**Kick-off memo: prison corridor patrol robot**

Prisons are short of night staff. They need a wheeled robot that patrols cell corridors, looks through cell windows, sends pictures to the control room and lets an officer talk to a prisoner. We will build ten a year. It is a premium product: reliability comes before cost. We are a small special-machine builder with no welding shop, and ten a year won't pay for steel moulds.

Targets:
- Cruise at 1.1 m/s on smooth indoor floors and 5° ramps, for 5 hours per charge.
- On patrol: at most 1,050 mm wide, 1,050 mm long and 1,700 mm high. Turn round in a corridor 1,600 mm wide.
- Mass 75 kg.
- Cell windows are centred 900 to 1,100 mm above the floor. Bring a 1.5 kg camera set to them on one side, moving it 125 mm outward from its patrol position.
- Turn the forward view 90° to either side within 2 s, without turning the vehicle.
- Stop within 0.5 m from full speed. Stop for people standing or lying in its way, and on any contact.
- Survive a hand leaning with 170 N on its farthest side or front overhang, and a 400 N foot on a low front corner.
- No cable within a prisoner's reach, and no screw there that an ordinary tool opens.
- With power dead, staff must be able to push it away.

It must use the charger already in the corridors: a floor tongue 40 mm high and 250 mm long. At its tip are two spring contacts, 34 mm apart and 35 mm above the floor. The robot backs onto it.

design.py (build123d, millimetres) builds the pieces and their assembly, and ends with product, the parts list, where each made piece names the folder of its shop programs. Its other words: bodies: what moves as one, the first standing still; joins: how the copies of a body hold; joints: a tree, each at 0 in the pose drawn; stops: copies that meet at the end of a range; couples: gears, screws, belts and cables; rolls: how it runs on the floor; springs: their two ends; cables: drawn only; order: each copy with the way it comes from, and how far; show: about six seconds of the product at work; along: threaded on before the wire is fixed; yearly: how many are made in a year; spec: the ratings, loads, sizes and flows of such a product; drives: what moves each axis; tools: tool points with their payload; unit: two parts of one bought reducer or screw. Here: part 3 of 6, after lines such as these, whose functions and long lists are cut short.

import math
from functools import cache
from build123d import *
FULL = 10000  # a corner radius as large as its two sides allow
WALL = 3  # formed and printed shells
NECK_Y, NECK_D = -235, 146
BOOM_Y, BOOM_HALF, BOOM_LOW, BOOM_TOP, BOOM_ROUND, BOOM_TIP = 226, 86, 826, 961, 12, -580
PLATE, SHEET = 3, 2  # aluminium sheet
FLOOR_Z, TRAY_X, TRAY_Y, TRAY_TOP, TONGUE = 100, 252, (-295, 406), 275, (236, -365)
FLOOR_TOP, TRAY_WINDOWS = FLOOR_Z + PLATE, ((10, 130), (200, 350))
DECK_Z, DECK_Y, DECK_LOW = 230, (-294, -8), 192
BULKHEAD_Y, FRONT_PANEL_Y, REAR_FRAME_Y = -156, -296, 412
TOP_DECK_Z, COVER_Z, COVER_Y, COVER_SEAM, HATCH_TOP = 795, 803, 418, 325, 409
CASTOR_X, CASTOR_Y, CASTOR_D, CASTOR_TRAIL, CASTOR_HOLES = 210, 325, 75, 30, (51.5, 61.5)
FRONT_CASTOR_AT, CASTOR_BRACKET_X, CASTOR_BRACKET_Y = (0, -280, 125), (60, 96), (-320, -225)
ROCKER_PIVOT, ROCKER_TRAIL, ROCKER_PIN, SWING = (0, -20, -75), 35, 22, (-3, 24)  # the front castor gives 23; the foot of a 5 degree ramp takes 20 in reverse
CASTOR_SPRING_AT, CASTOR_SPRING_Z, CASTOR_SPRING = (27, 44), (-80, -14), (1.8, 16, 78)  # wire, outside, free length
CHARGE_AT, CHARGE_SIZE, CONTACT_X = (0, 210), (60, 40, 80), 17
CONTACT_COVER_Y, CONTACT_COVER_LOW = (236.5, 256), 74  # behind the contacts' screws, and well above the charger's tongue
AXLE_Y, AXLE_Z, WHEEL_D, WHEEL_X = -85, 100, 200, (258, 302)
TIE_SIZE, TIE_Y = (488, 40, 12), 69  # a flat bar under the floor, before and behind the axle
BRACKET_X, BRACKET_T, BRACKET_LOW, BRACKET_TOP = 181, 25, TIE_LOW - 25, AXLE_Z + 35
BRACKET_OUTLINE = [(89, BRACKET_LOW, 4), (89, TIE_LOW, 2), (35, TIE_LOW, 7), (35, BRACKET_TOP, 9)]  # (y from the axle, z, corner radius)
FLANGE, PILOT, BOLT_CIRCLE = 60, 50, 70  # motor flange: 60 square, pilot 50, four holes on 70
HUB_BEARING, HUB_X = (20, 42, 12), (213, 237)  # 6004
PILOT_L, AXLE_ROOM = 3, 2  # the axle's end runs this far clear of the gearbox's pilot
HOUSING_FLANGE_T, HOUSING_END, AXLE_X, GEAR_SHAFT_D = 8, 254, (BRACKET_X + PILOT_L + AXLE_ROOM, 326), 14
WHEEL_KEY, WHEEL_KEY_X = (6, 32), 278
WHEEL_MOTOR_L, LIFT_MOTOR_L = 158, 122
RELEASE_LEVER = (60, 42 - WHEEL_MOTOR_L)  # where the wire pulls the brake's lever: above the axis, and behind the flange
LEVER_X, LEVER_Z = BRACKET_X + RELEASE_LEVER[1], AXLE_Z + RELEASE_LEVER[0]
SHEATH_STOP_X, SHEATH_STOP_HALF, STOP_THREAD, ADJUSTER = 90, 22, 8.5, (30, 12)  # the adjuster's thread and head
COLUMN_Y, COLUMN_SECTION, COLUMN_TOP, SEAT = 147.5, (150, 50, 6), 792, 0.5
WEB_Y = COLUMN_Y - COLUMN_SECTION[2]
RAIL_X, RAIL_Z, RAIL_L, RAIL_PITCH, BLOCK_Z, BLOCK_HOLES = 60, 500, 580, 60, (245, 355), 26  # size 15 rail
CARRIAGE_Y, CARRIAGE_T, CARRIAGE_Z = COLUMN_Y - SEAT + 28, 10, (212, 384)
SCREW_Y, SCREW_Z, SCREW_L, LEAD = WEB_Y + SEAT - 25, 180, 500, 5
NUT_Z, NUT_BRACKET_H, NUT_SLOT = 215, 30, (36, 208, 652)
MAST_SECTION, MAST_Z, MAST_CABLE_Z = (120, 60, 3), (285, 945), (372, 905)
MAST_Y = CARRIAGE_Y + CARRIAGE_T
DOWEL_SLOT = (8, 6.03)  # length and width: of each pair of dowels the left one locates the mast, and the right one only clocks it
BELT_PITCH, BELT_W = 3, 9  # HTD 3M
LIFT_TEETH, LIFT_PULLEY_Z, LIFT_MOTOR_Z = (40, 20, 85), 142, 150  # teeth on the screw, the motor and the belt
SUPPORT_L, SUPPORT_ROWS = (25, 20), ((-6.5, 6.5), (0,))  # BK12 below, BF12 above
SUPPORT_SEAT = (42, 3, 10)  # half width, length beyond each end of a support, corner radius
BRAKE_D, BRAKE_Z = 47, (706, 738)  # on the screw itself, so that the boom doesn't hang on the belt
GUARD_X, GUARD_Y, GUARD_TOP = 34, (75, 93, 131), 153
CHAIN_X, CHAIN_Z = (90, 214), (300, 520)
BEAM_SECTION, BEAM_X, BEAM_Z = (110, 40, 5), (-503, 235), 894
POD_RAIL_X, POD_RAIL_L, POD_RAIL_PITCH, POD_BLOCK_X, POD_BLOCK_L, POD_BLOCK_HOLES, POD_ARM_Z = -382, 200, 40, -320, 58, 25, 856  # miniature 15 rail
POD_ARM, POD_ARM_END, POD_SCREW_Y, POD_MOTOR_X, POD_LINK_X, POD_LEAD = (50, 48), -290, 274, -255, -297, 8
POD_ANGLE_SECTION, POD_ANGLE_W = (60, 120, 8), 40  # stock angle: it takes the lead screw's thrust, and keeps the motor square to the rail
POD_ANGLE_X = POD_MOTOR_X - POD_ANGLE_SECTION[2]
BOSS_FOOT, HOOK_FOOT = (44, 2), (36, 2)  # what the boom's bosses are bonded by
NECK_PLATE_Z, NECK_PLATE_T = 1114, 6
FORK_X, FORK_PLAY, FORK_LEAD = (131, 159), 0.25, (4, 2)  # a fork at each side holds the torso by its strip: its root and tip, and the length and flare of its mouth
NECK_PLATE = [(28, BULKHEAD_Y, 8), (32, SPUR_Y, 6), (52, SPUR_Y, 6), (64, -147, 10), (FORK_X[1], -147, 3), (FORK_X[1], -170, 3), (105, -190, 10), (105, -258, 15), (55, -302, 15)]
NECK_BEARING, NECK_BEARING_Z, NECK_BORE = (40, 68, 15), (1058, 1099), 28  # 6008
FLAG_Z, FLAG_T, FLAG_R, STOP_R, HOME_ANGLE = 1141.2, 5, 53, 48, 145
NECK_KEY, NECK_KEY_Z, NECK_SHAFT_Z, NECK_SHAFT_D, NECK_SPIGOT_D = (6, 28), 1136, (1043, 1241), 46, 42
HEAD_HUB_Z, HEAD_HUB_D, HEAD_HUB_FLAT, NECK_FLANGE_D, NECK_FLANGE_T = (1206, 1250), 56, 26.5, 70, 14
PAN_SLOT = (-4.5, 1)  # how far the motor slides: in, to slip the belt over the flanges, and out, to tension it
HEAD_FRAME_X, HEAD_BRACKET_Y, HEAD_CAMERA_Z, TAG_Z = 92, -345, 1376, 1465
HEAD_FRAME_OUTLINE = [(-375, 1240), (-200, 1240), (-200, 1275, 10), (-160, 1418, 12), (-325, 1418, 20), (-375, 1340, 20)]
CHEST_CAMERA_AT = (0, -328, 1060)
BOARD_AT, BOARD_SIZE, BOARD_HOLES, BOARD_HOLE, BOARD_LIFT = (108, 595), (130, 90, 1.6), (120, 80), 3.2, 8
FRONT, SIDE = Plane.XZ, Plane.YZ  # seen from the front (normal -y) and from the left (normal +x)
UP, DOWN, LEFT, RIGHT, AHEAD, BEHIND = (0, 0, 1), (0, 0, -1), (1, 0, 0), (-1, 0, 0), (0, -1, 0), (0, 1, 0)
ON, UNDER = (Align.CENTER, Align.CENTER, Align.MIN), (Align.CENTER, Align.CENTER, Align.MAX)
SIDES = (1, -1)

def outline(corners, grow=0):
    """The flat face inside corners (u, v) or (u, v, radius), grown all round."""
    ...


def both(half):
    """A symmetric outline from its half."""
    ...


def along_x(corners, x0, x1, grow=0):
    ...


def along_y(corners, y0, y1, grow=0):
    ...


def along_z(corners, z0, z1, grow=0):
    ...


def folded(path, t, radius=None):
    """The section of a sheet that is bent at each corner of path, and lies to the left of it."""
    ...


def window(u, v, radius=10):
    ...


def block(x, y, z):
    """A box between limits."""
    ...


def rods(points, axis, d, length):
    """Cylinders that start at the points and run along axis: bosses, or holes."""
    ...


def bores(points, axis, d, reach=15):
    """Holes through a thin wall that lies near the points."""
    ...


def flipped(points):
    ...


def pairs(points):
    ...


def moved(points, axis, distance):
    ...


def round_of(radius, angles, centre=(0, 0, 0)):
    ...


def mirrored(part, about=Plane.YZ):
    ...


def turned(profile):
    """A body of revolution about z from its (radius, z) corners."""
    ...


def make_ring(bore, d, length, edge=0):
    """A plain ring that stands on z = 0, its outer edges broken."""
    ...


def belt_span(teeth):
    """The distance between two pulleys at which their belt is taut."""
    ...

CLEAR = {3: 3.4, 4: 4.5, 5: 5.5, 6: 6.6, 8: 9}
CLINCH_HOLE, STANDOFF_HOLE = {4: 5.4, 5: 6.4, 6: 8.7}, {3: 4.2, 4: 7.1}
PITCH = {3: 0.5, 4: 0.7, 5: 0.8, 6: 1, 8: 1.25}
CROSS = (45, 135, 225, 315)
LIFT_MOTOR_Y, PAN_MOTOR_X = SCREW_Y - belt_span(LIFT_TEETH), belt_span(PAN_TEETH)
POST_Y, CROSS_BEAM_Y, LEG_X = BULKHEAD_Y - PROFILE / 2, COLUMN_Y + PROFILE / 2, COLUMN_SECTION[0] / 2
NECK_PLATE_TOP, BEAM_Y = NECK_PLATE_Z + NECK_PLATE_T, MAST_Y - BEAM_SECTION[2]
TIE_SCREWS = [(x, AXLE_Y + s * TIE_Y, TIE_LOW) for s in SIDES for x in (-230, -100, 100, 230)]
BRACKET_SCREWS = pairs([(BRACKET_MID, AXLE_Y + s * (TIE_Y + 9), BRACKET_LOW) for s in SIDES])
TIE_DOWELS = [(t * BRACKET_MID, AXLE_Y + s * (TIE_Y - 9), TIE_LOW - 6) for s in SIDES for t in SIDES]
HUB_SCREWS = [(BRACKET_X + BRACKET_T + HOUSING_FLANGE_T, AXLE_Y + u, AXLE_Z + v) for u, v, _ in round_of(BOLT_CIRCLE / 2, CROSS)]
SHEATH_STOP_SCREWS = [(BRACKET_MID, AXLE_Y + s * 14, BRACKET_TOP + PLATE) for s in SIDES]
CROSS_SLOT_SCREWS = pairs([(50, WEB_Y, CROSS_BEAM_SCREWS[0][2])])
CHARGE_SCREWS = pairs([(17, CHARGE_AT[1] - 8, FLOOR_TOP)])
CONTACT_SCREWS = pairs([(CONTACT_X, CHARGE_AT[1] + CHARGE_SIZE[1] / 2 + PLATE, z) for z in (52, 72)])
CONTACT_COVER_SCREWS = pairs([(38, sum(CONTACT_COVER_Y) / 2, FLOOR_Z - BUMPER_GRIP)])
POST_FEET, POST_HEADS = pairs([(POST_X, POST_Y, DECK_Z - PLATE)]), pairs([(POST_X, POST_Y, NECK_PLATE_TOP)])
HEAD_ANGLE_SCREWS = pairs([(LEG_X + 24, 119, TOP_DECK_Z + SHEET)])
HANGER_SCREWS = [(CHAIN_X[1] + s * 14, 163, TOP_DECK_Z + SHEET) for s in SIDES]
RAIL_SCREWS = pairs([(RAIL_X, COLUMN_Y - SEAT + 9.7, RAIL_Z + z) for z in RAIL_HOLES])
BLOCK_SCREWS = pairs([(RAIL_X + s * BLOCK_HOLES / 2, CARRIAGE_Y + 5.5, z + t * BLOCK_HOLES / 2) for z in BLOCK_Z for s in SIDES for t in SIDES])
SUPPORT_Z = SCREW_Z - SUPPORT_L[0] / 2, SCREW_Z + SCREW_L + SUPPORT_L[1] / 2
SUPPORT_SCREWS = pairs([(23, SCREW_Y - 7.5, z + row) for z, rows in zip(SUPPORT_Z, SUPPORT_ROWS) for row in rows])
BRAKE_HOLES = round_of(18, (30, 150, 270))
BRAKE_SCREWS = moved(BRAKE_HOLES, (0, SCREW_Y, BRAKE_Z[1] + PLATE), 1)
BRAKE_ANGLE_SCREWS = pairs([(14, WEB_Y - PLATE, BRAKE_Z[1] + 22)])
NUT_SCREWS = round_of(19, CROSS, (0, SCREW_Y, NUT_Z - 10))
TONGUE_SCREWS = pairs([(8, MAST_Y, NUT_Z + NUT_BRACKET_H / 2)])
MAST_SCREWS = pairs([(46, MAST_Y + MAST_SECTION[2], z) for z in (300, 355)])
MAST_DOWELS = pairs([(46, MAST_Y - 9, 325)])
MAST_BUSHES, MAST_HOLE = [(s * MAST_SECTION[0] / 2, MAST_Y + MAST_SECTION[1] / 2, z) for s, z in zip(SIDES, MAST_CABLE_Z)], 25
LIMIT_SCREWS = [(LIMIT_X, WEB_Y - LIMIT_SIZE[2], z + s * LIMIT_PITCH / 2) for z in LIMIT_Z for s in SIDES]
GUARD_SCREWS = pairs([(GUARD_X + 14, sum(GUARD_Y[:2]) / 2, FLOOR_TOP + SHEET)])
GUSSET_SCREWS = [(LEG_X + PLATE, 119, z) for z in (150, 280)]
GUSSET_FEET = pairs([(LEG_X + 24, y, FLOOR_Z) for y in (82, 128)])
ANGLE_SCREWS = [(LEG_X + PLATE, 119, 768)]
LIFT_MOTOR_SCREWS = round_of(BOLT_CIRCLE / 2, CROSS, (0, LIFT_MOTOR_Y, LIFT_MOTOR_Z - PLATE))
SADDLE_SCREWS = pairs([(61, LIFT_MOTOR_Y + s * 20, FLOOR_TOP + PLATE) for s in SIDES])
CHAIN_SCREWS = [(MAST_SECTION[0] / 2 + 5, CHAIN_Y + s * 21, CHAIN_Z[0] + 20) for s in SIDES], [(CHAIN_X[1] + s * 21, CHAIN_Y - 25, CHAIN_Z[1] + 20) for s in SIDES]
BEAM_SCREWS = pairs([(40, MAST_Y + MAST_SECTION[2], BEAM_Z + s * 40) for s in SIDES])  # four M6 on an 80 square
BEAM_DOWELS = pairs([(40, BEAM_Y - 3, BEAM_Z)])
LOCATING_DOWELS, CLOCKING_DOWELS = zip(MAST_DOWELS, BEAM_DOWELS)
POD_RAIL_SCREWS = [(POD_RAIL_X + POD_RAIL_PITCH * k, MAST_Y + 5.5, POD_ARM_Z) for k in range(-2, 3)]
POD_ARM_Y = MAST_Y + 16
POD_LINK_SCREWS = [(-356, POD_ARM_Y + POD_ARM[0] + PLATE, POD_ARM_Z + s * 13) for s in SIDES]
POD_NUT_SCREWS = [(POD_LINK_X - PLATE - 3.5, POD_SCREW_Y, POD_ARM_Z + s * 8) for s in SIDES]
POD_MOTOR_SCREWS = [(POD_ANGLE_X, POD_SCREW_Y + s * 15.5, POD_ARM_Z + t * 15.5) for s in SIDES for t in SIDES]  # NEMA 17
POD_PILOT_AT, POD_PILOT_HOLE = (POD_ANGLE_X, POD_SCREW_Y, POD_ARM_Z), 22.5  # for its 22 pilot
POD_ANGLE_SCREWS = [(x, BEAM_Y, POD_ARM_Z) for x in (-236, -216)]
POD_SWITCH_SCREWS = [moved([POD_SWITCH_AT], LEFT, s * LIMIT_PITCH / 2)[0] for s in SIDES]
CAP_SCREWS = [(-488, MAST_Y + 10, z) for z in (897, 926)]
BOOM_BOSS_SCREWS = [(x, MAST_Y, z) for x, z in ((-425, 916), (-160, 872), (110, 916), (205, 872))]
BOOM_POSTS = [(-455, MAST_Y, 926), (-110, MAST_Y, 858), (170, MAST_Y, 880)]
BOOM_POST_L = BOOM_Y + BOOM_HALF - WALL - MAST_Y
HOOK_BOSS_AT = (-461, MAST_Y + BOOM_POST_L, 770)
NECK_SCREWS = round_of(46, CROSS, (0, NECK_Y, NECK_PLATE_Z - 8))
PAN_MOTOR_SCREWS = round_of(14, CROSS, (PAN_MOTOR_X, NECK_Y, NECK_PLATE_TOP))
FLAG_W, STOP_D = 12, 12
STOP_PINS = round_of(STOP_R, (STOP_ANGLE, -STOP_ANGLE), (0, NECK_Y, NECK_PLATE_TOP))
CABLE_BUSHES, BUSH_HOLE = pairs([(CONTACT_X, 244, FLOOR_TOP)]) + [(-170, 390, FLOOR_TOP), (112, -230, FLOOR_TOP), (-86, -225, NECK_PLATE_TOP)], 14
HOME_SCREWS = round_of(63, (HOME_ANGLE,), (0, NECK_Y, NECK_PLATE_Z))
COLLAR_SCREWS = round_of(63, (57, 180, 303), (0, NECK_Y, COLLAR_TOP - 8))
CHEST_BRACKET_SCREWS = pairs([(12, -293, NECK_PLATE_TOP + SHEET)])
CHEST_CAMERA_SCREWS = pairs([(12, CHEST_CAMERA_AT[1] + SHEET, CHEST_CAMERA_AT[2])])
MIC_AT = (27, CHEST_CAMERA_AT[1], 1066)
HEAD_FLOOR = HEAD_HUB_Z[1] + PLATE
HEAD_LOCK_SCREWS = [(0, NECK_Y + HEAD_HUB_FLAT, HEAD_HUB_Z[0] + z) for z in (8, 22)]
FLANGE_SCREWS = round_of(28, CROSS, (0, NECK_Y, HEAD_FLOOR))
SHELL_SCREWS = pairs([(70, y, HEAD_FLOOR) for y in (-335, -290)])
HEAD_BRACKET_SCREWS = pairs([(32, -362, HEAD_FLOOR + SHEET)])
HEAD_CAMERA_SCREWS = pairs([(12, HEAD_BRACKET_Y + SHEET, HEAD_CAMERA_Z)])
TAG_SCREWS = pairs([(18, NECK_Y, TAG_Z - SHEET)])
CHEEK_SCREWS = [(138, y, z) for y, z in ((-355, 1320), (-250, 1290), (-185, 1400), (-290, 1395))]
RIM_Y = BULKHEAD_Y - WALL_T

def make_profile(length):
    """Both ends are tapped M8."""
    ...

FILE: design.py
def make_torso_post():
    return make_profile(NECK_PLATE_Z - DECK_Z)


def make_cross_beam():
    return make_profile(2 * (TRAY_X - PLATE))


def make_charge_block():
    with BuildPart() as body:
        with Locations((*CHARGE_AT, FLOOR_Z)):
            Box(*CHARGE_SIZE, align=UNDER)
        add(rods(CHARGE_SCREWS, DOWN, 6, 22) + rods(CONTACT_SCREWS, AHEAD, 5, 19), mode=Mode.SUBTRACT)
    return body.part


def make_charge_contact():
    with BuildPart() as contact:
        add(along_y(window((-11, 11), (22, 84), 4), -PLATE, 0))
        add(bores([(0, 0, z) for x, _, z in CONTACT_SCREWS if x > 0], AHEAD, CLEAR[5]), mode=Mode.SUBTRACT)
    return contact.part


def make_contact_cover():
    """Hides the contacts' leads on their way up through the floor."""
    (front, rear), low = CONTACT_COVER_Y, CONTACT_COVER_LOW
    with BuildPart() as cover:
        add(along_z(window((-47, 47), (front, rear), 3), low, FLOOR_Z))
        add(block((-29, 29), (front - 5, rear - WALL), (low + WALL, FLOOR_Z + 5)), mode=Mode.SUBTRACT)
        add(bores(CONTACT_COVER_SCREWS, UP, CLEAR[5]) + rods(CONTACT_COVER_SCREWS, DOWN, 11, 30), mode=Mode.SUBTRACT)  # screwed from below
    return cover.part


# ---- Wheel drives

def make_wheel_bracket():
    """Carries motor and hub; its feet bear on the two ties. It is built about the axle, at the robot's heights."""
    with BuildPart() as bracket:
        add(along_x(both(BRACKET_OUTLINE), -BRACKET_T / 2, BRACKET_T / 2))
        add(bores([(0, 0, AXLE_Z)], LEFT, PILOT), mode=Mode.SUBTRACT)
        chamfer(bracket.edges().filter_by(GeomType.CIRCLE).filter_by(lambda e: abs(e.radius - PILOT / 2) < 0.01), 0.5)
        add(bores([(0, y - AXLE_Y, z) for _, y, z in HUB_SCREWS], LEFT, CLEAR[5]), mode=Mode.SUBTRACT)
        add(rods([(0, y - AXLE_Y, BRACKET_LOW) for x, y, _ in BRACKET_SCREWS if x > 0], UP, CLEAR[8], 30), mode=Mode.SUBTRACT)
        add(rods([(0, y - AXLE_Y, BRACKET_LOW) for x, y, _ in TIE_DOWELS if x > 0], UP, 6, 30), mode=Mode.SUBTRACT)
        add(rods([(0, y - AXLE_Y, BRACKET_TOP) for _, y, _ in SHEATH_STOP_SCREWS], DOWN, 4, STOP_THREAD), mode=Mode.SUBTRACT)
    return bracket.part


def make_sheath_stop():
    """Reaches from the wheel bracket over the motor, and holds the Bowden cable's sheath in line with the brake's lever. It is built about the axle."""
    with BuildPart() as stop:
        add(along_y(folded([(SHEATH_STOP_X, LEVER_Z + 11), (SHEATH_STOP_X, BRACKET_TOP), (BRACKET_X + BRACKET_T - 3, BRACKET_TOP)], PLATE), -SHEATH_STOP_HALF, SHEATH_STOP_HALF))
        add(bores(moved(SHEATH_STOP_SCREWS, BEHIND, -AXLE_Y), UP, CLEAR[4]) + bores([(SHEATH_STOP_X, 0, LEVER_Z)], LEFT, 6), mode=Mode.SUBTRACT)
    return stop.part


def on_tie(points):
    """The rear tie's share of these points, about its middle."""
    return [(x, y - AXLE_Y - TIE_Y, 0) for x, y, _ in points if y > AXLE_Y]


def make_axle_tie():
    """Takes the wheels' overhang and side loads off the thin floor."""
    with BuildPart() as tie:
        Box(*TIE_SIZE, align=ON)
        add(bores(on_tie(TIE_SCREWS), UP, CLEAR[5]) + bores(on_tie(BRACKET_SCREWS), UP, 8) + bores(on_tie(TIE_DOWELS), UP, 6), mode=Mode.SUBTRACT)
    return tie.part


SPIGOT_R, HUB_GROOVE = PILOT / 2 - 0.02, (44.5, 1.85)  # DIN 472 42


def make_hub_housing():
    """About the axle, with z as the robot's x."""
    r, face, clip = HUB_BEARING[1] / 2, BRACKET_X + BRACKET_T, HUB_X[1] + HUB_BEARING[2]
    spigot, top, root, far = SPIGOT_R, face + HOUSING_FLANGE_T, HUB_GROOVE[0] / 2, clip + HUB_GROOVE[1]
    with BuildPart() as housing:
        add(turned([(18, face - 6), (spigot - 0.8, face - 6), (spigot, face - 5.2), (spigot, face), (41, face), (41, top), (26, top), (26, HOUSING_END - 0.5), (25.5, HOUSING_END),
                    (r + 0.5, HOUSING_END), (r, HOUSING_END - 0.5), (r, far), (root, far), (root, clip), (r, clip), (r, HUB_X[0]), (18, HUB_X[0])]))
        add(bores(round_of(BOLT_CIRCLE / 2, CROSS, (0, 0, top)), UP, CLEAR[5]), mode=Mode.SUBTRACT)
    return housing.part


AXLE_THREAD = (WHEEL_X[1] - 1, AXLE_X[1])
DRIVE_SLOT, SLEEVE_L, SLEEVE_R = (5, 22), HUB_X[0] - AXLE_X[0], GEAR_SHAFT_D / 2 + 0.05  # the gearbox's shaft has 2 of end room, and floats 0.06: only its key drives


def make_axle():
    """Its sleeve takes the gearbox's shaft and key; its end is threaded M16 x 1.5."""
    r, (start, end), neck = HUB_BEARING[0] / 2, AXLE_X, AXLE_THREAD[0]
    with BuildPart() as axle:
        add(turned([(SLEEVE_R, start + 0.8), (SLEEVE_R + 0.8, start), (12.5, start), (13, start + 0.5), (13, HUB_X[0]), (r, HUB_X[0]), (r, neck - 0.8), (r - 0.8, neck), (6.9, neck), (6.9, neck + 3),
                    (8, neck + 3), (8, end - 1), (7, end), (0, end), (0, start + SLEEVE_L), (SLEEVE_R, start + SLEEVE_L)]))
        with BuildSketch(SIDE.offset(r - 3.5)):  # keyway for a 6 x 6 key
            with Locations((0, WHEEL_KEY_X)):
                SlotOverall(WHEEL_KEY[1], WHEEL_KEY[0], rotation=90)
        extrude(amount=10, mode=Mode.SUBTRACT)
        with BuildSketch(SIDE.offset(5)):
            with Locations((0, start)):
                SlotOverall(2 * DRIVE_SLOT[1], DRIVE_SLOT[0], rotation=90)
        extrude(amount=10, mode=Mode.SUBTRACT)
    return axle.part


HUB_GAP = HUB_X[1] - HUB_X[0] - HUB_BEARING[2]
OUTER_SPACER, INNER_SPACER = (36, HUB_BEARING[1] - 0.2, HUB_GAP), (HUB_BEARING[0] + 0.2, 26, HUB_GAP)  # bore, outside, length


def make_hub_outer_spacer():
    return make_ring(*OUTER_SPACER, 0.3)


def make_hub_inner_spacer():
    return make_ring(*INNER_SPACER, 0.3)


def make_stay(d, length, size, depth):
    """A length of bright bar with both ends tapped."""
    with BuildPart() as stay:
        Cylinder(d / 2, length, align=ON)
        chamfer(stay.edges().filter_by(GeomType.CIRCLE), 0.5)
        add(rods([(0, 0, 0), (0, 0, length - depth)], UP, size, depth), mode=Mode.SUBTRACT)
    return stay.part


# ---- Boom lift

def support_seats():
    """Milled, like the rails' seats, so that the screw's distance from the rails doesn't depend on the channel's wall."""
    x, more, radius = SUPPORT_SEAT
    return [window((-x, x), (z - length / 2 - more, z + length / 2 + more), radius) for z, length in zip(SUPPORT_Z, SUPPORT_L)]


def make_lift_column():
    w, h, t = COLUMN_SECTION
    with BuildPart() as column:
        add(along_z(both([(w / 2, COLUMN_Y), (w / 2, COLUMN_Y - h), (w / 2 - t, COLUMN_Y - h), (w / 2 - t, WEB_Y)]), FLOOR_TOP, COLUMN_TOP))
        add([block((s * (RAIL_X - 7.5), s * w), (COLUMN_Y - SEAT, 200), (0, 900)) for s in SIDES], mode=Mode.SUBTRACT)  # the rails' seats and shoulders
        add([along_y(seat, WEB_Y, WEB_Y + SEAT) for seat in support_seats()], mode=Mode.SUBTRACT)
        add(along_y(window((-NUT_SLOT[0] / 2, NUT_SLOT[0] / 2), NUT_SLOT[1:], 7), 130, 160), mode=Mode.SUBTRACT)
        add(bores(RAIL_SCREWS + BRAKE_ANGLE_SCREWS, AHEAD, 4, 17) + bores(LIMIT_SCREWS, AHEAD, 3, 17) + bores(SUPPORT_SCREWS, AHEAD, 6, 40) + bores(CROSS_SLOT_SCREWS, AHEAD, CLEAR[6]), mode=Mode.SUBTRACT)
        add(bores(pairs(GUSSET_SCREWS + ANGLE_SCREWS), LEFT, CLEAR[8]), mode=Mode.SUBTRACT)
    return column.part


def make_brake_angle():
    with BuildPart() as angle:
        add(along_x(folded([(SCREW_Y - 25, BRAKE_Z[1]), (WEB_Y, BRAKE_Z[1]), (WEB_Y, BRAKE_Z[1] + 32)], PLATE), -26, 26))
        add(bores(BRAKE_SCREWS, UP, CLEAR[3]) + bores(BRAKE_ANGLE_SCREWS, AHEAD, CLEAR[4], 5), mode=Mode.SUBTRACT)
    return angle.part


@cache
def make_left_gusset():
    with BuildPart() as gusset:
        add(along_y(folded([(LEG_X, 300), (LEG_X, FLOOR_TOP), (LEG_X + 38, FLOOR_TOP)], PLATE), 66, 144))
        add(along_x([(66, 50), (144, 50), (144, 300, 5), (100, 300, 5), (66, 135, 20)], 0, 200), mode=Mode.INTERSECT)
        add(bores(GUSSET_SCREWS, LEFT, CLEAR[8]) + bores(GUSSET_FEET, UP, CLEAR[8]), mode=Mode.SUBTRACT)
    return gusset.part


def make_right_gusset():
    return mirrored(make_left_gusset())


def make_head_angle():
    with BuildPart() as angle:
        add(along_y(folded([(LEG_X + 36, TOP_DECK_Z), (LEG_X, TOP_DECK_Z), (LEG_X, 752)], PLATE), -20, 20))
        add(bores([(x, 0, z) for x, _, z in ANGLE_SCREWS], LEFT, CLEAR[8]) + bores([(x, 0, z) for x, _, z in HEAD_ANGLE_SCREWS], UP, CLINCH_HOLE[5]), mode=Mode.SUBTRACT)
    return angle.part


def make_carriage():
    with BuildPart() as plate:
        add(along_y(window((-80, 80), CARRIAGE_Z, 6), CARRIAGE_Y, MAST_Y))
        add(bores(BLOCK_SCREWS, AHEAD, CLEAR[4]) + rods(BLOCK_SCREWS, BEHIND, 8, 10), mode=Mode.SUBTRACT)
        add(bores(TONGUE_SCREWS, AHEAD, CLEAR[6]) + bores(MAST_SCREWS + MAST_DOWELS, AHEAD, 6), mode=Mode.SUBTRACT)
    return plate.part


NUT_SEAT = 29  # the nut of 28 finds its own place: its screws are tightened with the carriage at the bottom
NUT_BRACKET = [(15, CARRIAGE_Y), (15, SCREW_Y + 22, 5), (26, SCREW_Y + 22, 4), (26, SCREW_Y - 22, 6)]


def make_nut_bracket():
    with BuildPart() as bracket:
        add(along_z(both(NUT_BRACKET), NUT_Z, NUT_Z + NUT_BRACKET_H))
        add(bores([(0, SCREW_Y, NUT_Z)], UP, NUT_SEAT, 40) + rods(NUT_SCREWS, UP, 5, 50) + rods(TONGUE_SCREWS, AHEAD, 6, 28), mode=Mode.SUBTRACT)
    return bracket.part


def make_mast():
    w, h, t = MAST_SECTION
    section = window((-w / 2, w / 2), (MAST_Y, MAST_Y + h), 0)
    with BuildPart() as mast:
        add(along_z(section, *MAST_Z))
        add(along_z(section, *MAST_Z, -t), mode=Mode.SUBTRACT)
        add(bores(MAST_SCREWS + BEAM_SCREWS, AHEAD, CLEAR[6]) + rods(LOCATING_DOWELS, BEHIND, 6, 15), mode=Mode.SUBTRACT)
        with BuildSketch(FRONT.offset(-MAST_Y)):
            with Locations(*[(x, z) for x, _, z in CLOCKING_DOWELS]):
                SlotOverall(*DOWEL_SLOT)
        extrude(amount=-t, mode=Mode.SUBTRACT)
        add(rods(MAST_SCREWS + BEAM_SCREWS, BEHIND, 13, h), mode=Mode.SUBTRACT)  # the driver's way
        add(bores(MAST_BUSHES, LEFT, MAST_HOLE) + bores(CHAIN_SCREWS[0], LEFT, CLEAR[4]), mode=Mode.SUBTRACT)
    return mast.part

def make_motor_saddle():
    """Slotted, to tension the belt."""
    low, top, front = FLOOR_TOP + PLATE, LIFT_MOTOR_Z, LIFT_MOTOR_Y - 43
    with BuildPart() as saddle:
        add(along_x(folded([(front + 15, top), (front, top), (front, low + 4)], PLATE), -33, 33))  # keeps fingers from the belt
        add(along_y(folded([(73, low), (42, low), (42, top), (-42, top), (-42, low), (-73, low)], PLATE), LIFT_MOTOR_Y - 36, LIFT_MOTOR_Y + 36))
        add(bores([(0, LIFT_MOTOR_Y, top)], UP, PILOT + 0.3) + bores(LIFT_MOTOR_SCREWS, UP, CLEAR[5]), mode=Mode.SUBTRACT)
        with BuildSketch(Plane.XY.offset(low)):
            with Locations(*[p[:2] for p in SADDLE_SCREWS]):
                SlotOverall(CLEAR[5] + 5, CLEAR[5], rotation=90)
        extrude(amount=-PLATE, mode=Mode.SUBTRACT)
    return saddle.part


def make_belt_guard():
    x, low, (front, middle, rear) = GUARD_X, FLOOR_TOP + SHEET, GUARD_Y
    with BuildPart() as guard:
        add(along_y(folded([(x + 24, low), (x, low), (x, GUARD_TOP), (-x, GUARD_TOP), (-x, low), (-x - 24, low)], SHEET), front, middle))
        add([along_x(window((front, rear), (low + 5, GUARD_TOP - 7), 3), s * x, s * (x - SHEET)) for s in SIDES])  # wings beside the screw's pulley
        add(bores(GUARD_SCREWS, UP, CLEAR[5]), mode=Mode.SUBTRACT)
    return guard.part


def make_chain_hanger():
    y = CHAIN_SCREWS[1][0][1] - 5
    with BuildPart() as hanger:
        add(along_x(folded([(y, CHAIN_Z[1]), (y, TOP_DECK_Z), (y - 36, TOP_DECK_Z)], PLATE), CHAIN_X[1] - 30, CHAIN_X[1] + 30))
        add(bores(HANGER_SCREWS, UP, CLINCH_HOLE[5]) + bores(CHAIN_SCREWS[1], AHEAD, CLINCH_HOLE[4]), mode=Mode.SUBTRACT)
    return hanger.part


# ---- Boom beam and pod slide

def make_boom_beam():
    w, h, t = BEAM_SECTION
    low, high = BEAM_Z - w / 2, BEAM_Z + w / 2
    with BuildPart() as beam:
        add(along_x([(MAST_Y, low), (MAST_Y, high), (MAST_Y - h, high), (MAST_Y - h, high - t), (BEAM_Y, high - t), (BEAM_Y, low + t), (MAST_Y - h, low + t), (MAST_Y - h, low)], *BEAM_X))
        add(bores(BEAM_SCREWS, AHEAD, CLINCH_HOLE[6]) + bores(BEAM_DOWELS, AHEAD, 6) + bores(POD_RAIL_SCREWS + POD_SWITCH_SCREWS, AHEAD, 3, 17) + bores(CAP_SCREWS, AHEAD, 4), mode=Mode.SUBTRACT)
        add(bores(BOOM_BOSS_SCREWS + BOOM_POSTS, AHEAD, CLEAR[4]) + bores(POD_ANGLE_SCREWS, AHEAD, CLEAR[5]), mode=Mode.SUBTRACT)
    return beam.part


def footed_boss(top, foot):
    """Reaches from y = top to the boom's front cover. It is bonded on while it is screwed to its mate, which is its jig."""
    length, (d, t) = top - (BOOM_Y - BOOM_HALF + WALL), foot
    return turned([(2.5, 0), (8.5, 0), (9, 0.5), (9, length - t, 8), (d / 2, length - t), (d / 2, length), (0, length), (0, 14), (2.5, 14)])


def make_boom_boss():
    return footed_boss(BEAM_Y, BOSS_FOOT)


def make_hook_boss():
    """Ties both covers together in the hook."""
    return footed_boss(HOOK_BOSS_AT[1], HOOK_FOOT)


def make_boom_post():
    return make_stay(12, BOOM_POST_L, 4, 12)


def make_pod_motor_angle():
    w, h, t = POD_ANGLE_SECTION
    with BuildPart() as angle:
        with BuildSketch(Plane((POD_ANGLE_X, MAST_Y, POD_ARM_Z))):
            add(outline([(0, 0), (w, 0), (w, t), (t, t), (t, h), (0, h)]))
        extrude(amount=POD_ANGLE_W / 2, both=True)
        add(bores([POD_PILOT_AT], LEFT, POD_PILOT_HOLE) + bores(POD_MOTOR_SCREWS, LEFT, CLEAR[3]) + bores(POD_ANGLE_SCREWS, AHEAD, 5), mode=Mode.SUBTRACT)
    return angle.part


def make_pod_link():
    y = POD_ARM_Y + POD_ARM[0]
    with BuildPart() as link:
        add(along_z(folded([(-366, y), (POD_LINK_X, y), (POD_LINK_X, POD_SCREW_Y + 14)], PLATE), POD_ARM_Z - 21, POD_ARM_Z + 21))
        add(bores([(POD_LINK_X, POD_SCREW_Y, POD_ARM_Z)], LEFT, 10.5) + bores(POD_NUT_SCREWS, LEFT, 3) + bores(POD_LINK_SCREWS, AHEAD, CLEAR[4]), mode=Mode.SUBTRACT)
    return link.part


# ---- Neck and head frame

def make_neck_plate():
    """The torso's strips slide into its forks as the torso comes down, and are free to grow in them."""
    (root, tip), (run, flare), front, rear = FORK_X, FORK_LEAD, RIM_Y - FORK_PLAY, BULKHEAD_Y + FORK_PLAY
    slot = [(tip, front - flare), (tip - run, front), (root, front, 1), (root, rear, 1), (tip - run, rear), (tip, rear + flare)]
    with BuildPart() as plate:
        add(along_z(both(NECK_PLATE), NECK_PLATE_Z, NECK_PLATE_TOP))
        add([along_z(corners, NECK_PLATE_Z, NECK_PLATE_TOP) for corners in (slot, flipped(slot))], mode=Mode.SUBTRACT)
        add(bores([(0, NECK_Y, NECK_PLATE_Z)], UP, 62) + bores(POST_HEADS, UP, CLEAR[8]) + bores(HOME_SCREWS, UP, CLEAR[4]), mode=Mode.SUBTRACT)
        add(bores(NECK_SCREWS, UP, 5) + bores(STOP_PINS, UP, 6) + bores(CHEST_BRACKET_SCREWS, UP, 4) + bores(COLLAR_SCREWS, UP, 4, 80), mode=Mode.SUBTRACT)
        add(bores(CABLE_BUSHES[-1:], UP, BUSH_HOLE), mode=Mode.SUBTRACT)  # the home sensor's lead
        for (x, y, _), width in (((PAN_MOTOR_X, NECK_Y, 0), 9), *[(point, 4.5) for point in PAN_MOTOR_SCREWS]):
            add(along_z(window((x + PAN_SLOT[0] - width / 2, x + PAN_SLOT[1] + width / 2), (y - width / 2, y + width / 2), FULL), 1100, 1130), mode=Mode.SUBTRACT)
    return plate.part


def make_neck_housing():
    r, low, top = NECK_BEARING[1] / 2, NECK_BEARING_Z[0] - 4, NECK_PLATE_Z
    with BuildPart() as housing:
        add(turned([(31, low), (38, low), (39, low + 1), (39, top - 8), (53, top - 8), (53, top), (r + 0.6, top), (r, top - 0.6), (r, low + 4), (31, low + 4)]))
        add(bores(moved(NECK_SCREWS, BEHIND, -NECK_Y), UP, CLEAR[5]), mode=Mode.SUBTRACT)
    return housing.part


NECK_GAP = NECK_BEARING_Z[1] - NECK_BEARING_Z[0] - NECK_BEARING[2]
NECK_SPACER, NECK_INNER_SPACER = (61, NECK_BEARING[1] - 0.2, NECK_GAP), (NECK_BEARING[0] + 0.2, 47, NECK_GAP)


def make_neck_spacer():
    return make_ring(*NECK_SPACER, 0.3)


def make_neck_inner_spacer():
    """The lock nut's force passes through it, not through the balls."""
    return make_ring(*NECK_INNER_SPACER, 0.3)


NECK_THREAD = (NECK_SHAFT_Z[0], NECK_BEARING_Z[0] - 1)
NECK_SEAT_R, NECK_SPIGOT_R = NECK_BEARING[0] / 2 - 0.01, NECK_SPIGOT_D / 2 - 0.025  # it slides into the bearings, and the head's hub onto it


def make_neck_shaft():
    """Hollow for the head's cables; its foot is threaded M40 x 1.5."""
    r, bore, (low, top), seat, neck = NECK_BEARING[0] / 2, NECK_BORE / 2, NECK_SHAFT_Z, FLAG_Z + FLAG_T, NECK_THREAD[1]
    with BuildPart() as shaft:
        add(turned([(bore, low), (r - 1, low), (NECK_SEAT_R, low + 1), (NECK_SEAT_R, neck), (r - 1.1, neck), (r - 1.1, neck + 3), (NECK_SEAT_R, neck + 3), (NECK_SEAT_R, seat), (NECK_SHAFT_D / 2, seat),
                    (NECK_SHAFT_D / 2, HEAD_HUB_Z[0]), (NECK_SPIGOT_R, HEAD_HUB_Z[0]), (NECK_SPIGOT_R, top - 1), (NECK_SPIGOT_R - 1, top), (bore, top)]))
        with BuildSketch(SIDE.offset(r - 3.5)):  # keyway for a 6 x 6 key
            with Locations((0, NECK_KEY_Z)):
                SlotOverall(*NECK_KEY[::-1], rotation=90)
        extrude(amount=10, mode=Mode.SUBTRACT)
        add(rods(moved(HEAD_LOCK_SCREWS, BEHIND, -NECK_Y), AHEAD, 5, 16), mode=Mode.SUBTRACT)
    return shaft.part


HEAD_HUB_DEPTH = NECK_SHAFT_Z[1] + 1 - HEAD_HUB_Z[0]


def make_head_hub():
    """Sits on the neck shaft's shoulder. With two screws out, the whole head lifts off, and then the collar."""
    (low, top), r, bore, flange = HEAD_HUB_Z, NECK_SPIGOT_D / 2, NECK_BORE / 2, HEAD_HUB_Z[1] - NECK_FLANGE_T
    with BuildPart() as hub:
        add(turned([(r + 0.5, low), (HEAD_HUB_D / 2 - 0.5, low), (HEAD_HUB_D / 2, low + 0.5), (HEAD_HUB_D / 2, flange), (NECK_FLANGE_D / 2, flange), (NECK_FLANGE_D / 2, top), (18, top), (18, top + 2),
                    (17.5, top + 2.5), (bore, top + 2.5), (bore, low + HEAD_HUB_DEPTH), (r, low + HEAD_HUB_DEPTH), (r, low + 0.5)]))
        add(block((-20, 20), (HEAD_HUB_FLAT, 40), (low, flange)), mode=Mode.SUBTRACT)
        add(rods(moved(HEAD_LOCK_SCREWS, BEHIND, -NECK_Y), AHEAD, CLEAR[5], 10) + rods(moved(FLANGE_SCREWS, BEHIND, -NECK_Y), DOWN, 5, 14), mode=Mode.SUBTRACT)
    return hub.part


def make_pan_flag():
    """Its finger meets the stop pins and passes through the home sensor."""
    with BuildPart() as flag:
        with BuildSketch():
            Circle(28)
            add(outline(window((-FLAG_R, 0), (-FLAG_W / 2, FLAG_W / 2), 2)))
            Circle(NECK_BEARING[0] / 2 + 0.15, mode=Mode.SUBTRACT)
            add(outline(window((0, 23), (-3.1, 3.1), 0)), mode=Mode.SUBTRACT)
        extrude(amount=FLAG_T)
    return flag.part


def make_chest_bracket():
    y, top = CHEST_CAMERA_AT[1], NECK_PLATE_TOP + SHEET
    with BuildPart() as bracket:
        add(along_x(folded([(-287.5, top), (y, top), (y, CHEST_CAMERA_AT[2] - 18)], SHEET), -22, 22))
        add(along_y(window((-38, 38), (MIC_AT[2] - 12, MIC_AT[2] + 12), 4), y, y + SHEET))
        add(bores(CHEST_BRACKET_SCREWS, UP, CLEAR[4]) + bores(CHEST_CAMERA_SCREWS, AHEAD, CLEAR[3]) + bores([*pairs([MIC_AT]), CHEST_CAMERA_AT], AHEAD, 9.8), mode=Mode.SUBTRACT)
    return bracket.part


def make_head_frame():
    x, low = HEAD_FRAME_X, HEAD_HUB_Z[1]
    with BuildPart() as frame:
        add(along_y(folded([(-x, 1430), (-x, low), (x, low), (x, 1430)], PLATE), -400, -100))
        add(along_x(HEAD_FRAME_OUTLINE, -100, 100), mode=Mode.INTERSECT)
        add(along_x([(-335, 1310, 12), (-215, 1310, 12), (-200, 1378, 12), (-315, 1378, 12)], -100, 100), mode=Mode.SUBTRACT)
        add(bores([(0, NECK_Y, low)], UP, 36.3) + bores(FLANGE_SCREWS, UP, CLEAR[5]) + bores(SHELL_SCREWS, UP, CLEAR[4]) + bores(HEAD_BRACKET_SCREWS, UP, CLINCH_HOLE[4]), mode=Mode.SUBTRACT)
        add(bores(pairs(CHEEK_SCREWS), LEFT, CLINCH_HOLE[4], 52), mode=Mode.SUBTRACT)
    return frame.part


def make_head_bracket():
    """Carries the head's camera and, on the pan axis, the ceiling-tag reader."""
    y = HEAD_BRACKET_Y
    with BuildPart() as bracket:
        add(along_x(folded([(y - 27, HEAD_FLOOR), (y + SHEET, HEAD_FLOOR), (y + SHEET, TAG_Z - SHEET), (NECK_Y + 28, TAG_Z - SHEET)], SHEET), -42, 42))
        add(bores(HEAD_BRACKET_SCREWS, UP, CLEAR[4]) + bores(TAG_SCREWS, UP, CLEAR[3]) + bores([(0, NECK_Y, TAG_Z)], UP, 12), mode=Mode.SUBTRACT)
        add(bores([(0, y, HEAD_CAMERA_Z)], AHEAD, 12), mode=Mode.SUBTRACT)
        with BuildSketch(FRONT.offset(-y)):  # slots, to aim the camera
            with Locations(*[(x, z) for x, _, z in HEAD_CAMERA_SCREWS]):
                SlotOverall(12, CLEAR[3], rotation=90)
        extrude(amount=-SHEET, mode=Mode.SUBTRACT)
    return bracket.part


def make_controller():
    """The bare board."""
    with BuildPart() as board:
        Box(*BOARD_SIZE, align=ON)
        with GridLocations(*BOARD_HOLES, 2, 2):
            Hole(BOARD_HOLE / 2)
    return board.part


# ---- Standard parts

CAP_HEAD, BUTTON_HEAD = {3: 5.5, 4: 7, 5: 8.5, 6: 10, 8: 13}, {3: (5.7, 1.65), 4: (7.6, 2.2), 5: (9.5, 2.75), 6: (10.5, 3.3), 8: (14, 4.4)}
CAP_KEY, BUTTON_KEY = {3: 2.5, 4: 3, 5: 4, 6: 5, 8: 6}, {3: 2, 4: 2.5, 5: 3, 6: 4, 8: 5}
NUTS = {4: (7, 3.2, 5), 6: (10, 5.2, 5.2), 8: (13, 6.8, 9.2), 16: (24, 14.8, 19.6)}  # across flats, height of the hexagon, height
CLINCH_BODY = {4: (7.9, 2), 5: (8.7, 2), 6: (11, 4)}


def make_screw(d, length, button):
    (head, high), key = (BUTTON_HEAD[d], BUTTON_KEY[d]) if button else ((CAP_HEAD[d], d), CAP_KEY[d])
    crown = [(head / 2, 0.15 * high), (0.43 * head, 0.48 * high), (0.6 * key + 0.1, high)] if button else [(head / 2, 0.9 * high), (0.45 * head, high)]
    with BuildPart() as screw:
        add(turned([(0, -length), (0.39 * d, -length), (d / 2, 0.11 * d - length), (d / 2, 0), (head / 2, 0), *crown, (0, high)]))
        with BuildSketch(Plane.XY.offset(high)):
            RegularPolygon(key / 2, 6, major_radius=False)
        extrude(amount=-0.55 * high, mode=Mode.SUBTRACT)
    return screw.part


def make_nut(d, flats, hexagon, high):
    with BuildPart() as nut:
        with BuildSketch():
            RegularPolygon(flats / 2, 6, major_radius=False)
        extrude(amount=hexagon)
        Cylinder(0.46 * flats, high, align=ON)
        Hole(d / 2)
    return nut.part


@cache
def standard(name):
    """A standard part by its name."""
    kind, size = name.split()[:2]
    d, length = (*map(float, size.lstrip("M").split("x")), 0)[:2]
    if kind in ("ISO4762", "ISO7380"):
        return make_screw(d, length, kind == "ISO7380")
    if kind in ("ISO10511", "ISO4032"):
        return make_nut(d, *NUTS[d])
    if kind == "CLINCH":
        (body, high), shank = CLINCH_BODY[d], CLINCH_HOLE[d]
        return turned([(d / 2, -0.9), (shank / 2, -0.9), (shank / 2, 0), (body / 2, 0), (body / 2, high), (d / 2, high)])
    if kind == "STANDOFF":
        return make_ring(d, STANDOFF_HOLE[d], length)
    if kind == "INSERT":
        return turned([(d / 2, -length), (d / 2 + 0.5, -length), (d / 2 + 0.5, 0), (d / 2, 0)])
    if kind == "ISO4026":
        return turned([(0, -length), (0.39 * d, -length), (d / 2, 0.11 * d - length), (d / 2, 0), (0.25 * d, 0), (0.25 * d, -1.2), (0, -1.2)])
    if kind == "ISO7089":
        return make_ring(17, 30, 3)
    edge = 0.1 * d  # a dowel
    return turned([(0, 0), (d / 2 - edge, 0), (d / 2, edge), (d / 2, length - edge), (d / 2 - edge, length), (0, length)])


def make_inner_ring(bore, d, width):
    return make_ring(bore, bore + 0.32 * (d - bore), width)


def make_outer_ring(bore, d, width):
    """With the balls and seals, which lie a little below its faces."""
    seal, race = (bore + 0.32 * (d - bore)) / 2 + 0.1, (bore + 0.7 * (d - bore)) / 2
    face = [(seal, 0.4), (race, 0.4), (race, 0), (d / 2 - 0.3, 0), (d / 2, 0.3)]
    return turned([*face, *[(r, width - z) for r, z in face[::-1]]])


def make_circlip():
    with BuildPart() as clip:
        add(make_ring(37.5, 44.5, 1.75))
        add(block((-4, 4), (0, 30), (0, 2)), mode=Mode.SUBTRACT)
    return clip.part


def make_key(width, length):
    with BuildPart() as key:
        with BuildSketch(SIDE):
            SlotOverall(length, width, rotation=90)
        extrude(amount=width)
    return key.part


def make_slot_nut():
    with BuildPart() as nut:
        add(along_y(both([(4, -5.8), (6.5, -3), (6.5, 0)]), -10, 10))
        Hole(3)
    return nut.part


def make_round_nut(bore, d, high):
    with BuildPart() as nut:
        add(make_ring(bore, d, high, high / 10))
        with PolarLocations(d / 2, 4):
            Box(d / 9, d / 7, 3 * high, mode=Mode.SUBTRACT)
    return nut.part


# ---- Bought units

def tapped(points, axis, d, depth):
    """The threads of holes that start at the points and run along axis."""
    return [{"male": False, "d": d, "pitch": PITCH[d], "from": list(p), "to": list(q)} for p, q in zip(points, moved(points, axis, depth))]


def thread(male, d, pitch, z0, z1):
    return [{"male": male, "d": d, "pitch": pitch, "from": [0, 0, z0], "to": [0, 0, z1]}]


def make_castor_plate():
    with BuildPart() as plate:
        with BuildSketch():
            RectangleRounded(67, 77, 6)
            with GridLocations(*CASTOR_HOLES, 2, 2):
                Circle(4.1, mode=Mode.SUBTRACT)
        extrude(amount=-2.5)
        add(turned([(0, -2.5), (18, -2.5), (23, -6.5), (5, -6.5), (5, -14.2), (7.4, -14.2), (5, -16.6), (0, -16.6)]))  # upper race and king pin
    return plate.part


CASTOR_AXLE = (0, CASTOR_TRAIL, CASTOR_D / 2 - FLOOR_Z)


def make_castor_fork():
    with BuildPart() as fork:
        add(along_y(folded([(18.5, -80), (18.5, -11.5), (-18.5, -11.5), (-18.5, -80)], 2.5, 3.5), -40, 60))
        add(along_x([(-25, -10), (25, -10), (46, CASTOR_AXLE[2] - 11, 10), (22, CASTOR_AXLE[2] - 11, 10), (-25, -18)], -30, 30), mode=Mode.INTERSECT)
        add(turned([(5.1, -11.5), (25, -11.5), (23, -6.6), (5.1, -6.6)]))  # lower race
        add(bores([CASTOR_AXLE], LEFT, 8, 22))
        add(bores([(0, 0, -10)], UP, 10.2, 6), mode=Mode.SUBTRACT)
    return fork.part


def make_castor_wheel():
    half = [(4.1, 15.8), (9, 15.8), (9, 6), (25, 6), (25, 12.5), (CASTOR_D / 2, 12.5, 4)]
    return turned([*half, *[(c[0], -c[1], *c[2:]) for c in half[::-1]]])


ROCKER_AXLE = (0, ROCKER_TRAIL, CASTOR_D / 2 - FRONT_CASTOR_AT[2])
SPRING_SEATS = [pairs([(*CASTOR_SPRING_AT, z)]) for z in CASTOR_SPRING_Z]  # on the rocker, and on the fork


def rocker_pin(angle):
    """Where the rocker's stop pin stands, as (y, z)."""
    return ROCKER_PIVOT[1] - ROCKER_PIN * math.sin(math.radians(angle)), ROCKER_PIVOT[2] + ROCKER_PIN * math.cos(math.radians(angle))


def make_front_castor_fork():
    top = CASTOR_SPRING_Z[1]
    with BuildPart() as fork:
        add(along_y(folded([(21.3, -90), (21.3, -11.5), (-21.3, -11.5), (-21.3, -90)], 2.5), -40, 60))
        add(along_x([(-36, -10), (54, -10), (54, top), (20, top), (-8, -86, 10), (-36, -86, 10)], -30, 30), mode=Mode.INTERSECT)
        add(along_z(window((-37, 37), (CASTOR_SPRING_AT[1] - 10, CASTOR_SPRING_AT[1] + 10), 9), top, -11.5) + rods(SPRING_SEATS[1], DOWN, 10, 5))
        add(turned([(5.1, -11.5), (25, -11.5), (23, -6.6), (5.1, -6.6)]))  # lower race
        add(bores([ROCKER_PIVOT], LEFT, 8, 24))
        add(bores([(0, 0, -10)], UP, 10.2, 6), mode=Mode.SUBTRACT)
        with BuildSketch(SIDE):  # the stop pin's slot
            SlotArc(Edge.make_three_point_arc(*[rocker_pin(angle) for angle in (SWING[0] + 0.5, sum(SWING) / 2, SWING[1] - 0.5)]), 6.4)
        extrude(amount=30, both=True, mode=Mode.SUBTRACT)
    return fork.part


def make_front_castor_rocker():
    seat = CASTOR_SPRING_Z[0]
    with BuildPart() as rocker:
        for s in SIDES:
            add(along_x([(-29, -84, 8), (30, -98, 8), (54, -98, 8), (54, seat), (20, seat), (-14, -46, 5), (-29, -46, 5)], s * 16, s * 18.5))
            add(along_z(window((s * 16, s * 37), (CASTOR_SPRING_AT[1] - 10, CASTOR_SPRING_AT[1] + 10), 2), seat - 2.5, seat))
        add(rods(SPRING_SEATS[0], UP, 10, 5) + bores([ROCKER_AXLE], LEFT, 8, 18.5) + bores([(0, *rocker_pin(0))], LEFT, 6, 22))
        add(bores([ROCKER_PIVOT], LEFT, 8.2, 24), mode=Mode.SUBTRACT)
    return rocker.part


def make_castor_spring():
    wire, d, _ = CASTOR_SPRING
    return make_ring(d - 2 * wire, d, CASTOR_SPRING_Z[1] - CASTOR_SPRING_Z[0])


def make_wheel():
    """Polyurethane on an aluminium centre: bore 20, keyway 6."""
    (inner, outer), r, nose = WHEEL_X, WHEEL_D / 2, HUB_X[1] + HUB_BEARING[2]
    with BuildPart() as wheel:
        add(turned([(10, nose), (13, nose), (13, inner), (22, inner), (22, inner + 17), (r - 22, inner + 17), (r - 22, inner), (r, inner, 7), (r, outer, 7), (r - 22, outer),
                    (r - 22, outer - 17), (22, outer - 17), (22, outer), (10, outer)]))
        add(block((0, 12.8), (-3, 3), (nose, outer)), mode=Mode.SUBTRACT)
        add(rods(round_of(51, range(0, 360, 60), (0, 0, inner)), UP, 30, 50), mode=Mode.SUBTRACT)
    return wheel.part


MOTOR_HOLES = round_of(BOLT_CIRCLE / 2, CROSS)
MOTOR_SQUARE = window((-FLANGE / 2, FLANGE / 2), (-FLANGE / 2, FLANGE / 2), 4)


def servo(gearbox, length, shaft):
    """Flange, gearbox, motor, and the cap over brake and encoder; the shaft points up."""
    with BuildPart() as motor:
        add(along_z(MOTOR_SQUARE, -16, 0))
        Cylinder(PILOT / 2 - 0.02, PILOT_L, align=ON)
        Cylinder(FLANGE / 2 - 1, length, align=UNDER)
        add(along_z(window((-30, 30), (-30, 30), 12), 36 - length, -16 - gearbox))
        add(block((-11, 11), (20, 38), (8 - length, 30 - length)))  # socket for power, brake and encoder
        add(rods(MOTOR_HOLES, DOWN, 5, 14) + rods([(0, 0, PILOT_L)], DOWN, shaft + 0.1, 15), mode=Mode.SUBTRACT)
    return motor.part


def make_wheel_motor():
    with BuildPart() as motor:
        add(servo(46, WHEEL_MOTOR_L, GEAR_SHAFT_D))
        add(block((-5, 5), (25, RELEASE_LEVER[0] + 5), (RELEASE_LEVER[1] - 3, RELEASE_LEVER[1])))  # the brake's release lever
        add(bores([(0, *RELEASE_LEVER)], UP, 2, 5), mode=Mode.SUBTRACT)  # the wire's nipple seats behind it
    return motor.part


def make_adjuster():
    """A hollow screw; the sheath ends in its head, which stands on z = 0."""
    length, head = ADJUSTER
    return turned([(1.25, -length), (2.5, -length), (3, 0.5 - length), (3, 0), (4.5, 0), (4.5, head), (2.6, head), (2.6, 3), (1.25, 3)])


def make_wheel_motor_shaft():
    with BuildPart() as shaft:
        add(rods([(0, 0, -11.9)], UP, GEAR_SHAFT_D - 0.02, 41.8))
        add(make_key(DRIVE_SLOT[0], 18).moved(Pos(4, 0, 16)))
    return shaft.part


def make_lift_motor():
    return servo(4, LIFT_MOTOR_L, 8)


def make_flat_shaft(inside, length):
    with BuildPart() as shaft:
        add(rods([(0, 0, 0.1 - inside)], UP, 7.98, inside + length - 0.1))
        add(block((3, 5), (-5, 5), (5, length)), mode=Mode.SUBTRACT)
    return shaft.part


PAN_MOTOR_HOLES, PAN_WASHER_T = round_of(14, CROSS), 0.8


def make_pan_motor():
    with BuildPart() as motor:
        add(turned([(0, 0), (18, 0), (18, -39.5), (17.5, -40), (17.5, -96.5), (16, -96.5), (16, -110.5), (0, -110.5)]))
        add(rods(PAN_MOTOR_HOLES, DOWN, 3, 7) + rods([(0, 0, 0)], DOWN, 8.1, 12), mode=Mode.SUBTRACT)
    return motor.part


HUB_L, PULLEY_FACE, PULLEY_FLANGE = 7.5, 10.3, 1.2
BELT_AT = HUB_L + PULLEY_FLANGE + PULLEY_FACE / 2


def make_pulley(teeth, bore, hub, nose=0):
    """HTD 3M, flanged. The hub's end lies on z = 0; with a nose it is keyed, and without one it has a set screw."""
    r, top = teeth * BELT_PITCH / (2 * math.pi) - 0.38, HUB_L + PULLEY_FACE + 2 * PULLEY_FLANGE
    low, high = HUB_L + PULLEY_FLANGE, top - PULLEY_FLANGE
    with BuildPart() as pulley:
        add(turned([(bore / 2, -nose), (hub / 2, -nose), (hub / 2, HUB_L), (r + 2.2, HUB_L), (r + 2.2, low), (r, low), (r, high), (r + 2.2, high), (r + 2.2, top), (bore / 2, top)]))
        add(rods(round_of(r - 0.3, [360 * k / teeth for k in range(teeth)], (0, 0, low)), UP, 2, PULLEY_FACE), mode=Mode.SUBTRACT)
        add(block((0, bore / 2 + 2.8), (-3, 3), (-nose, top)) if nose else rods([(0, 0, HUB_L / 2)], LEFT, 3, hub), mode=Mode.SUBTRACT)
    return pulley.part


def make_belt(teeth):
    """Round the large pulley at the origin and the small one along x."""
    (r1, r2), span = (n * BELT_PITCH / (2 * math.pi) for n in teeth[:2]), belt_span(teeth)

    def loop(out):
        a = math.asin((r1 - r2) / span)
        p, q = (Vector(x + (r + out) * math.sin(a), (r + out) * math.cos(a)) for x, r in ((0, r1), (span, r2)))
        return Wire([Edge.make_line(p, q), Edge.make_three_point_arc(q, (span + r2 + out, 0), (q.X, -q.Y)), Edge.make_line((q.X, -q.Y), (p.X, -p.Y)),
                     Edge.make_three_point_arc((p.X, -p.Y), (-r1 - out, 0), p)])

    with BuildPart() as belt:
        with BuildSketch(Plane.XY.offset(-BELT_W / 2)):
            add(Face(loop(0.8)))
            add(Face(land := loop(-0.38)), mode=Mode.SUBTRACT)
            with Locations(*[land @ ((k + 0.5) / teeth[2]) for k in range(teeth[2])]):
                Circle(0.85)
        extrude(amount=BELT_W)
    return belt.part


def rail_bar(length, high, waist, play=0):
    w, n = 7.5 + play, waist / 2 + play
    return along_x(both([(w, -play), (w, high * 0.45), (n, high * 0.58), (n, high * 0.68), (w, high * 0.8), (w, high + play)]), -length / 2, length / 2)


def make_rail(length, high, waist, holes, hole, head, sink):
    with BuildPart() as rail:
        add(rail_bar(length, high, waist))
        with Locations(*[(x, 0, high) for x in holes]):
            CounterBoreHole(hole / 2, head / 2, sink)
    return rail.part


def block_holes(pitch, top):
    return [(s * pitch / 2, t * pitch / 2, top) for s in SIDES for t in SIDES]


def make_rail_block(length, width, top, rail, pitch, d):
    with BuildPart() as carriage:
        add(block((11 - length / 2, length / 2 - 11), (-width / 2, width / 2), (4.3, top)))
        add(block((-length / 2, length / 2), (0.5 - width / 2, width / 2 - 0.5), (4.3, top - 1)))  # end caps with wipers
        add(rail_bar(length, *rail, 0.15), mode=Mode.SUBTRACT)
        add(rods(block_holes(pitch, top), DOWN, d, d + 1), mode=Mode.SUBTRACT)
    return carriage.part


def make_ball_screw():
    """Journals of 12 and 10; its shoulder lies on z = 0."""
    end, top = LIFT_PULLEY_Z - 20 - SCREW_Z, BRAKE_Z[0] + 22 - SCREW_Z
    with BuildPart() as screw:
        add(turned([(0, end), (4.99, end), (4.99, -38), (6, -38), (6, 0), (8, 0), (8, SCREW_L), (5, SCREW_L), (5, top - 0.5), (4.5, top), (0, top)]))
        add([block((4, 6), (-5, 5), z) for z in ((end, -39), (BRAKE_Z[0] - SCREW_Z, top))], mode=Mode.SUBTRACT)
    return screw.part


def make_screw_brake():
    """It hangs by its top face, which lies on z = 0, and holds its hub captive."""
    high = BRAKE_Z[1] - BRAKE_Z[0]
    with BuildPart() as brake:
        Cylinder(BRAKE_D / 2, high, align=UNDER)
        add(rods([(0, 0, 1.9 - high)], UP, 20.2, 18.2) + rods([(0, 0, -8)], DOWN, 12, high) + rods(BRAKE_HOLES, DOWN, 3, 7), mode=Mode.SUBTRACT)
    return brake.part


def make_screw_brake_hub():
    """Its bore has a flat, as the screw's end has."""
    with BuildPart() as hub:
        add(make_ring(10.04, 20, 18, 0.5))
        add(block((4.02, 5.5), (-3.5, 3.5), (0, 18)))
    return hub.part
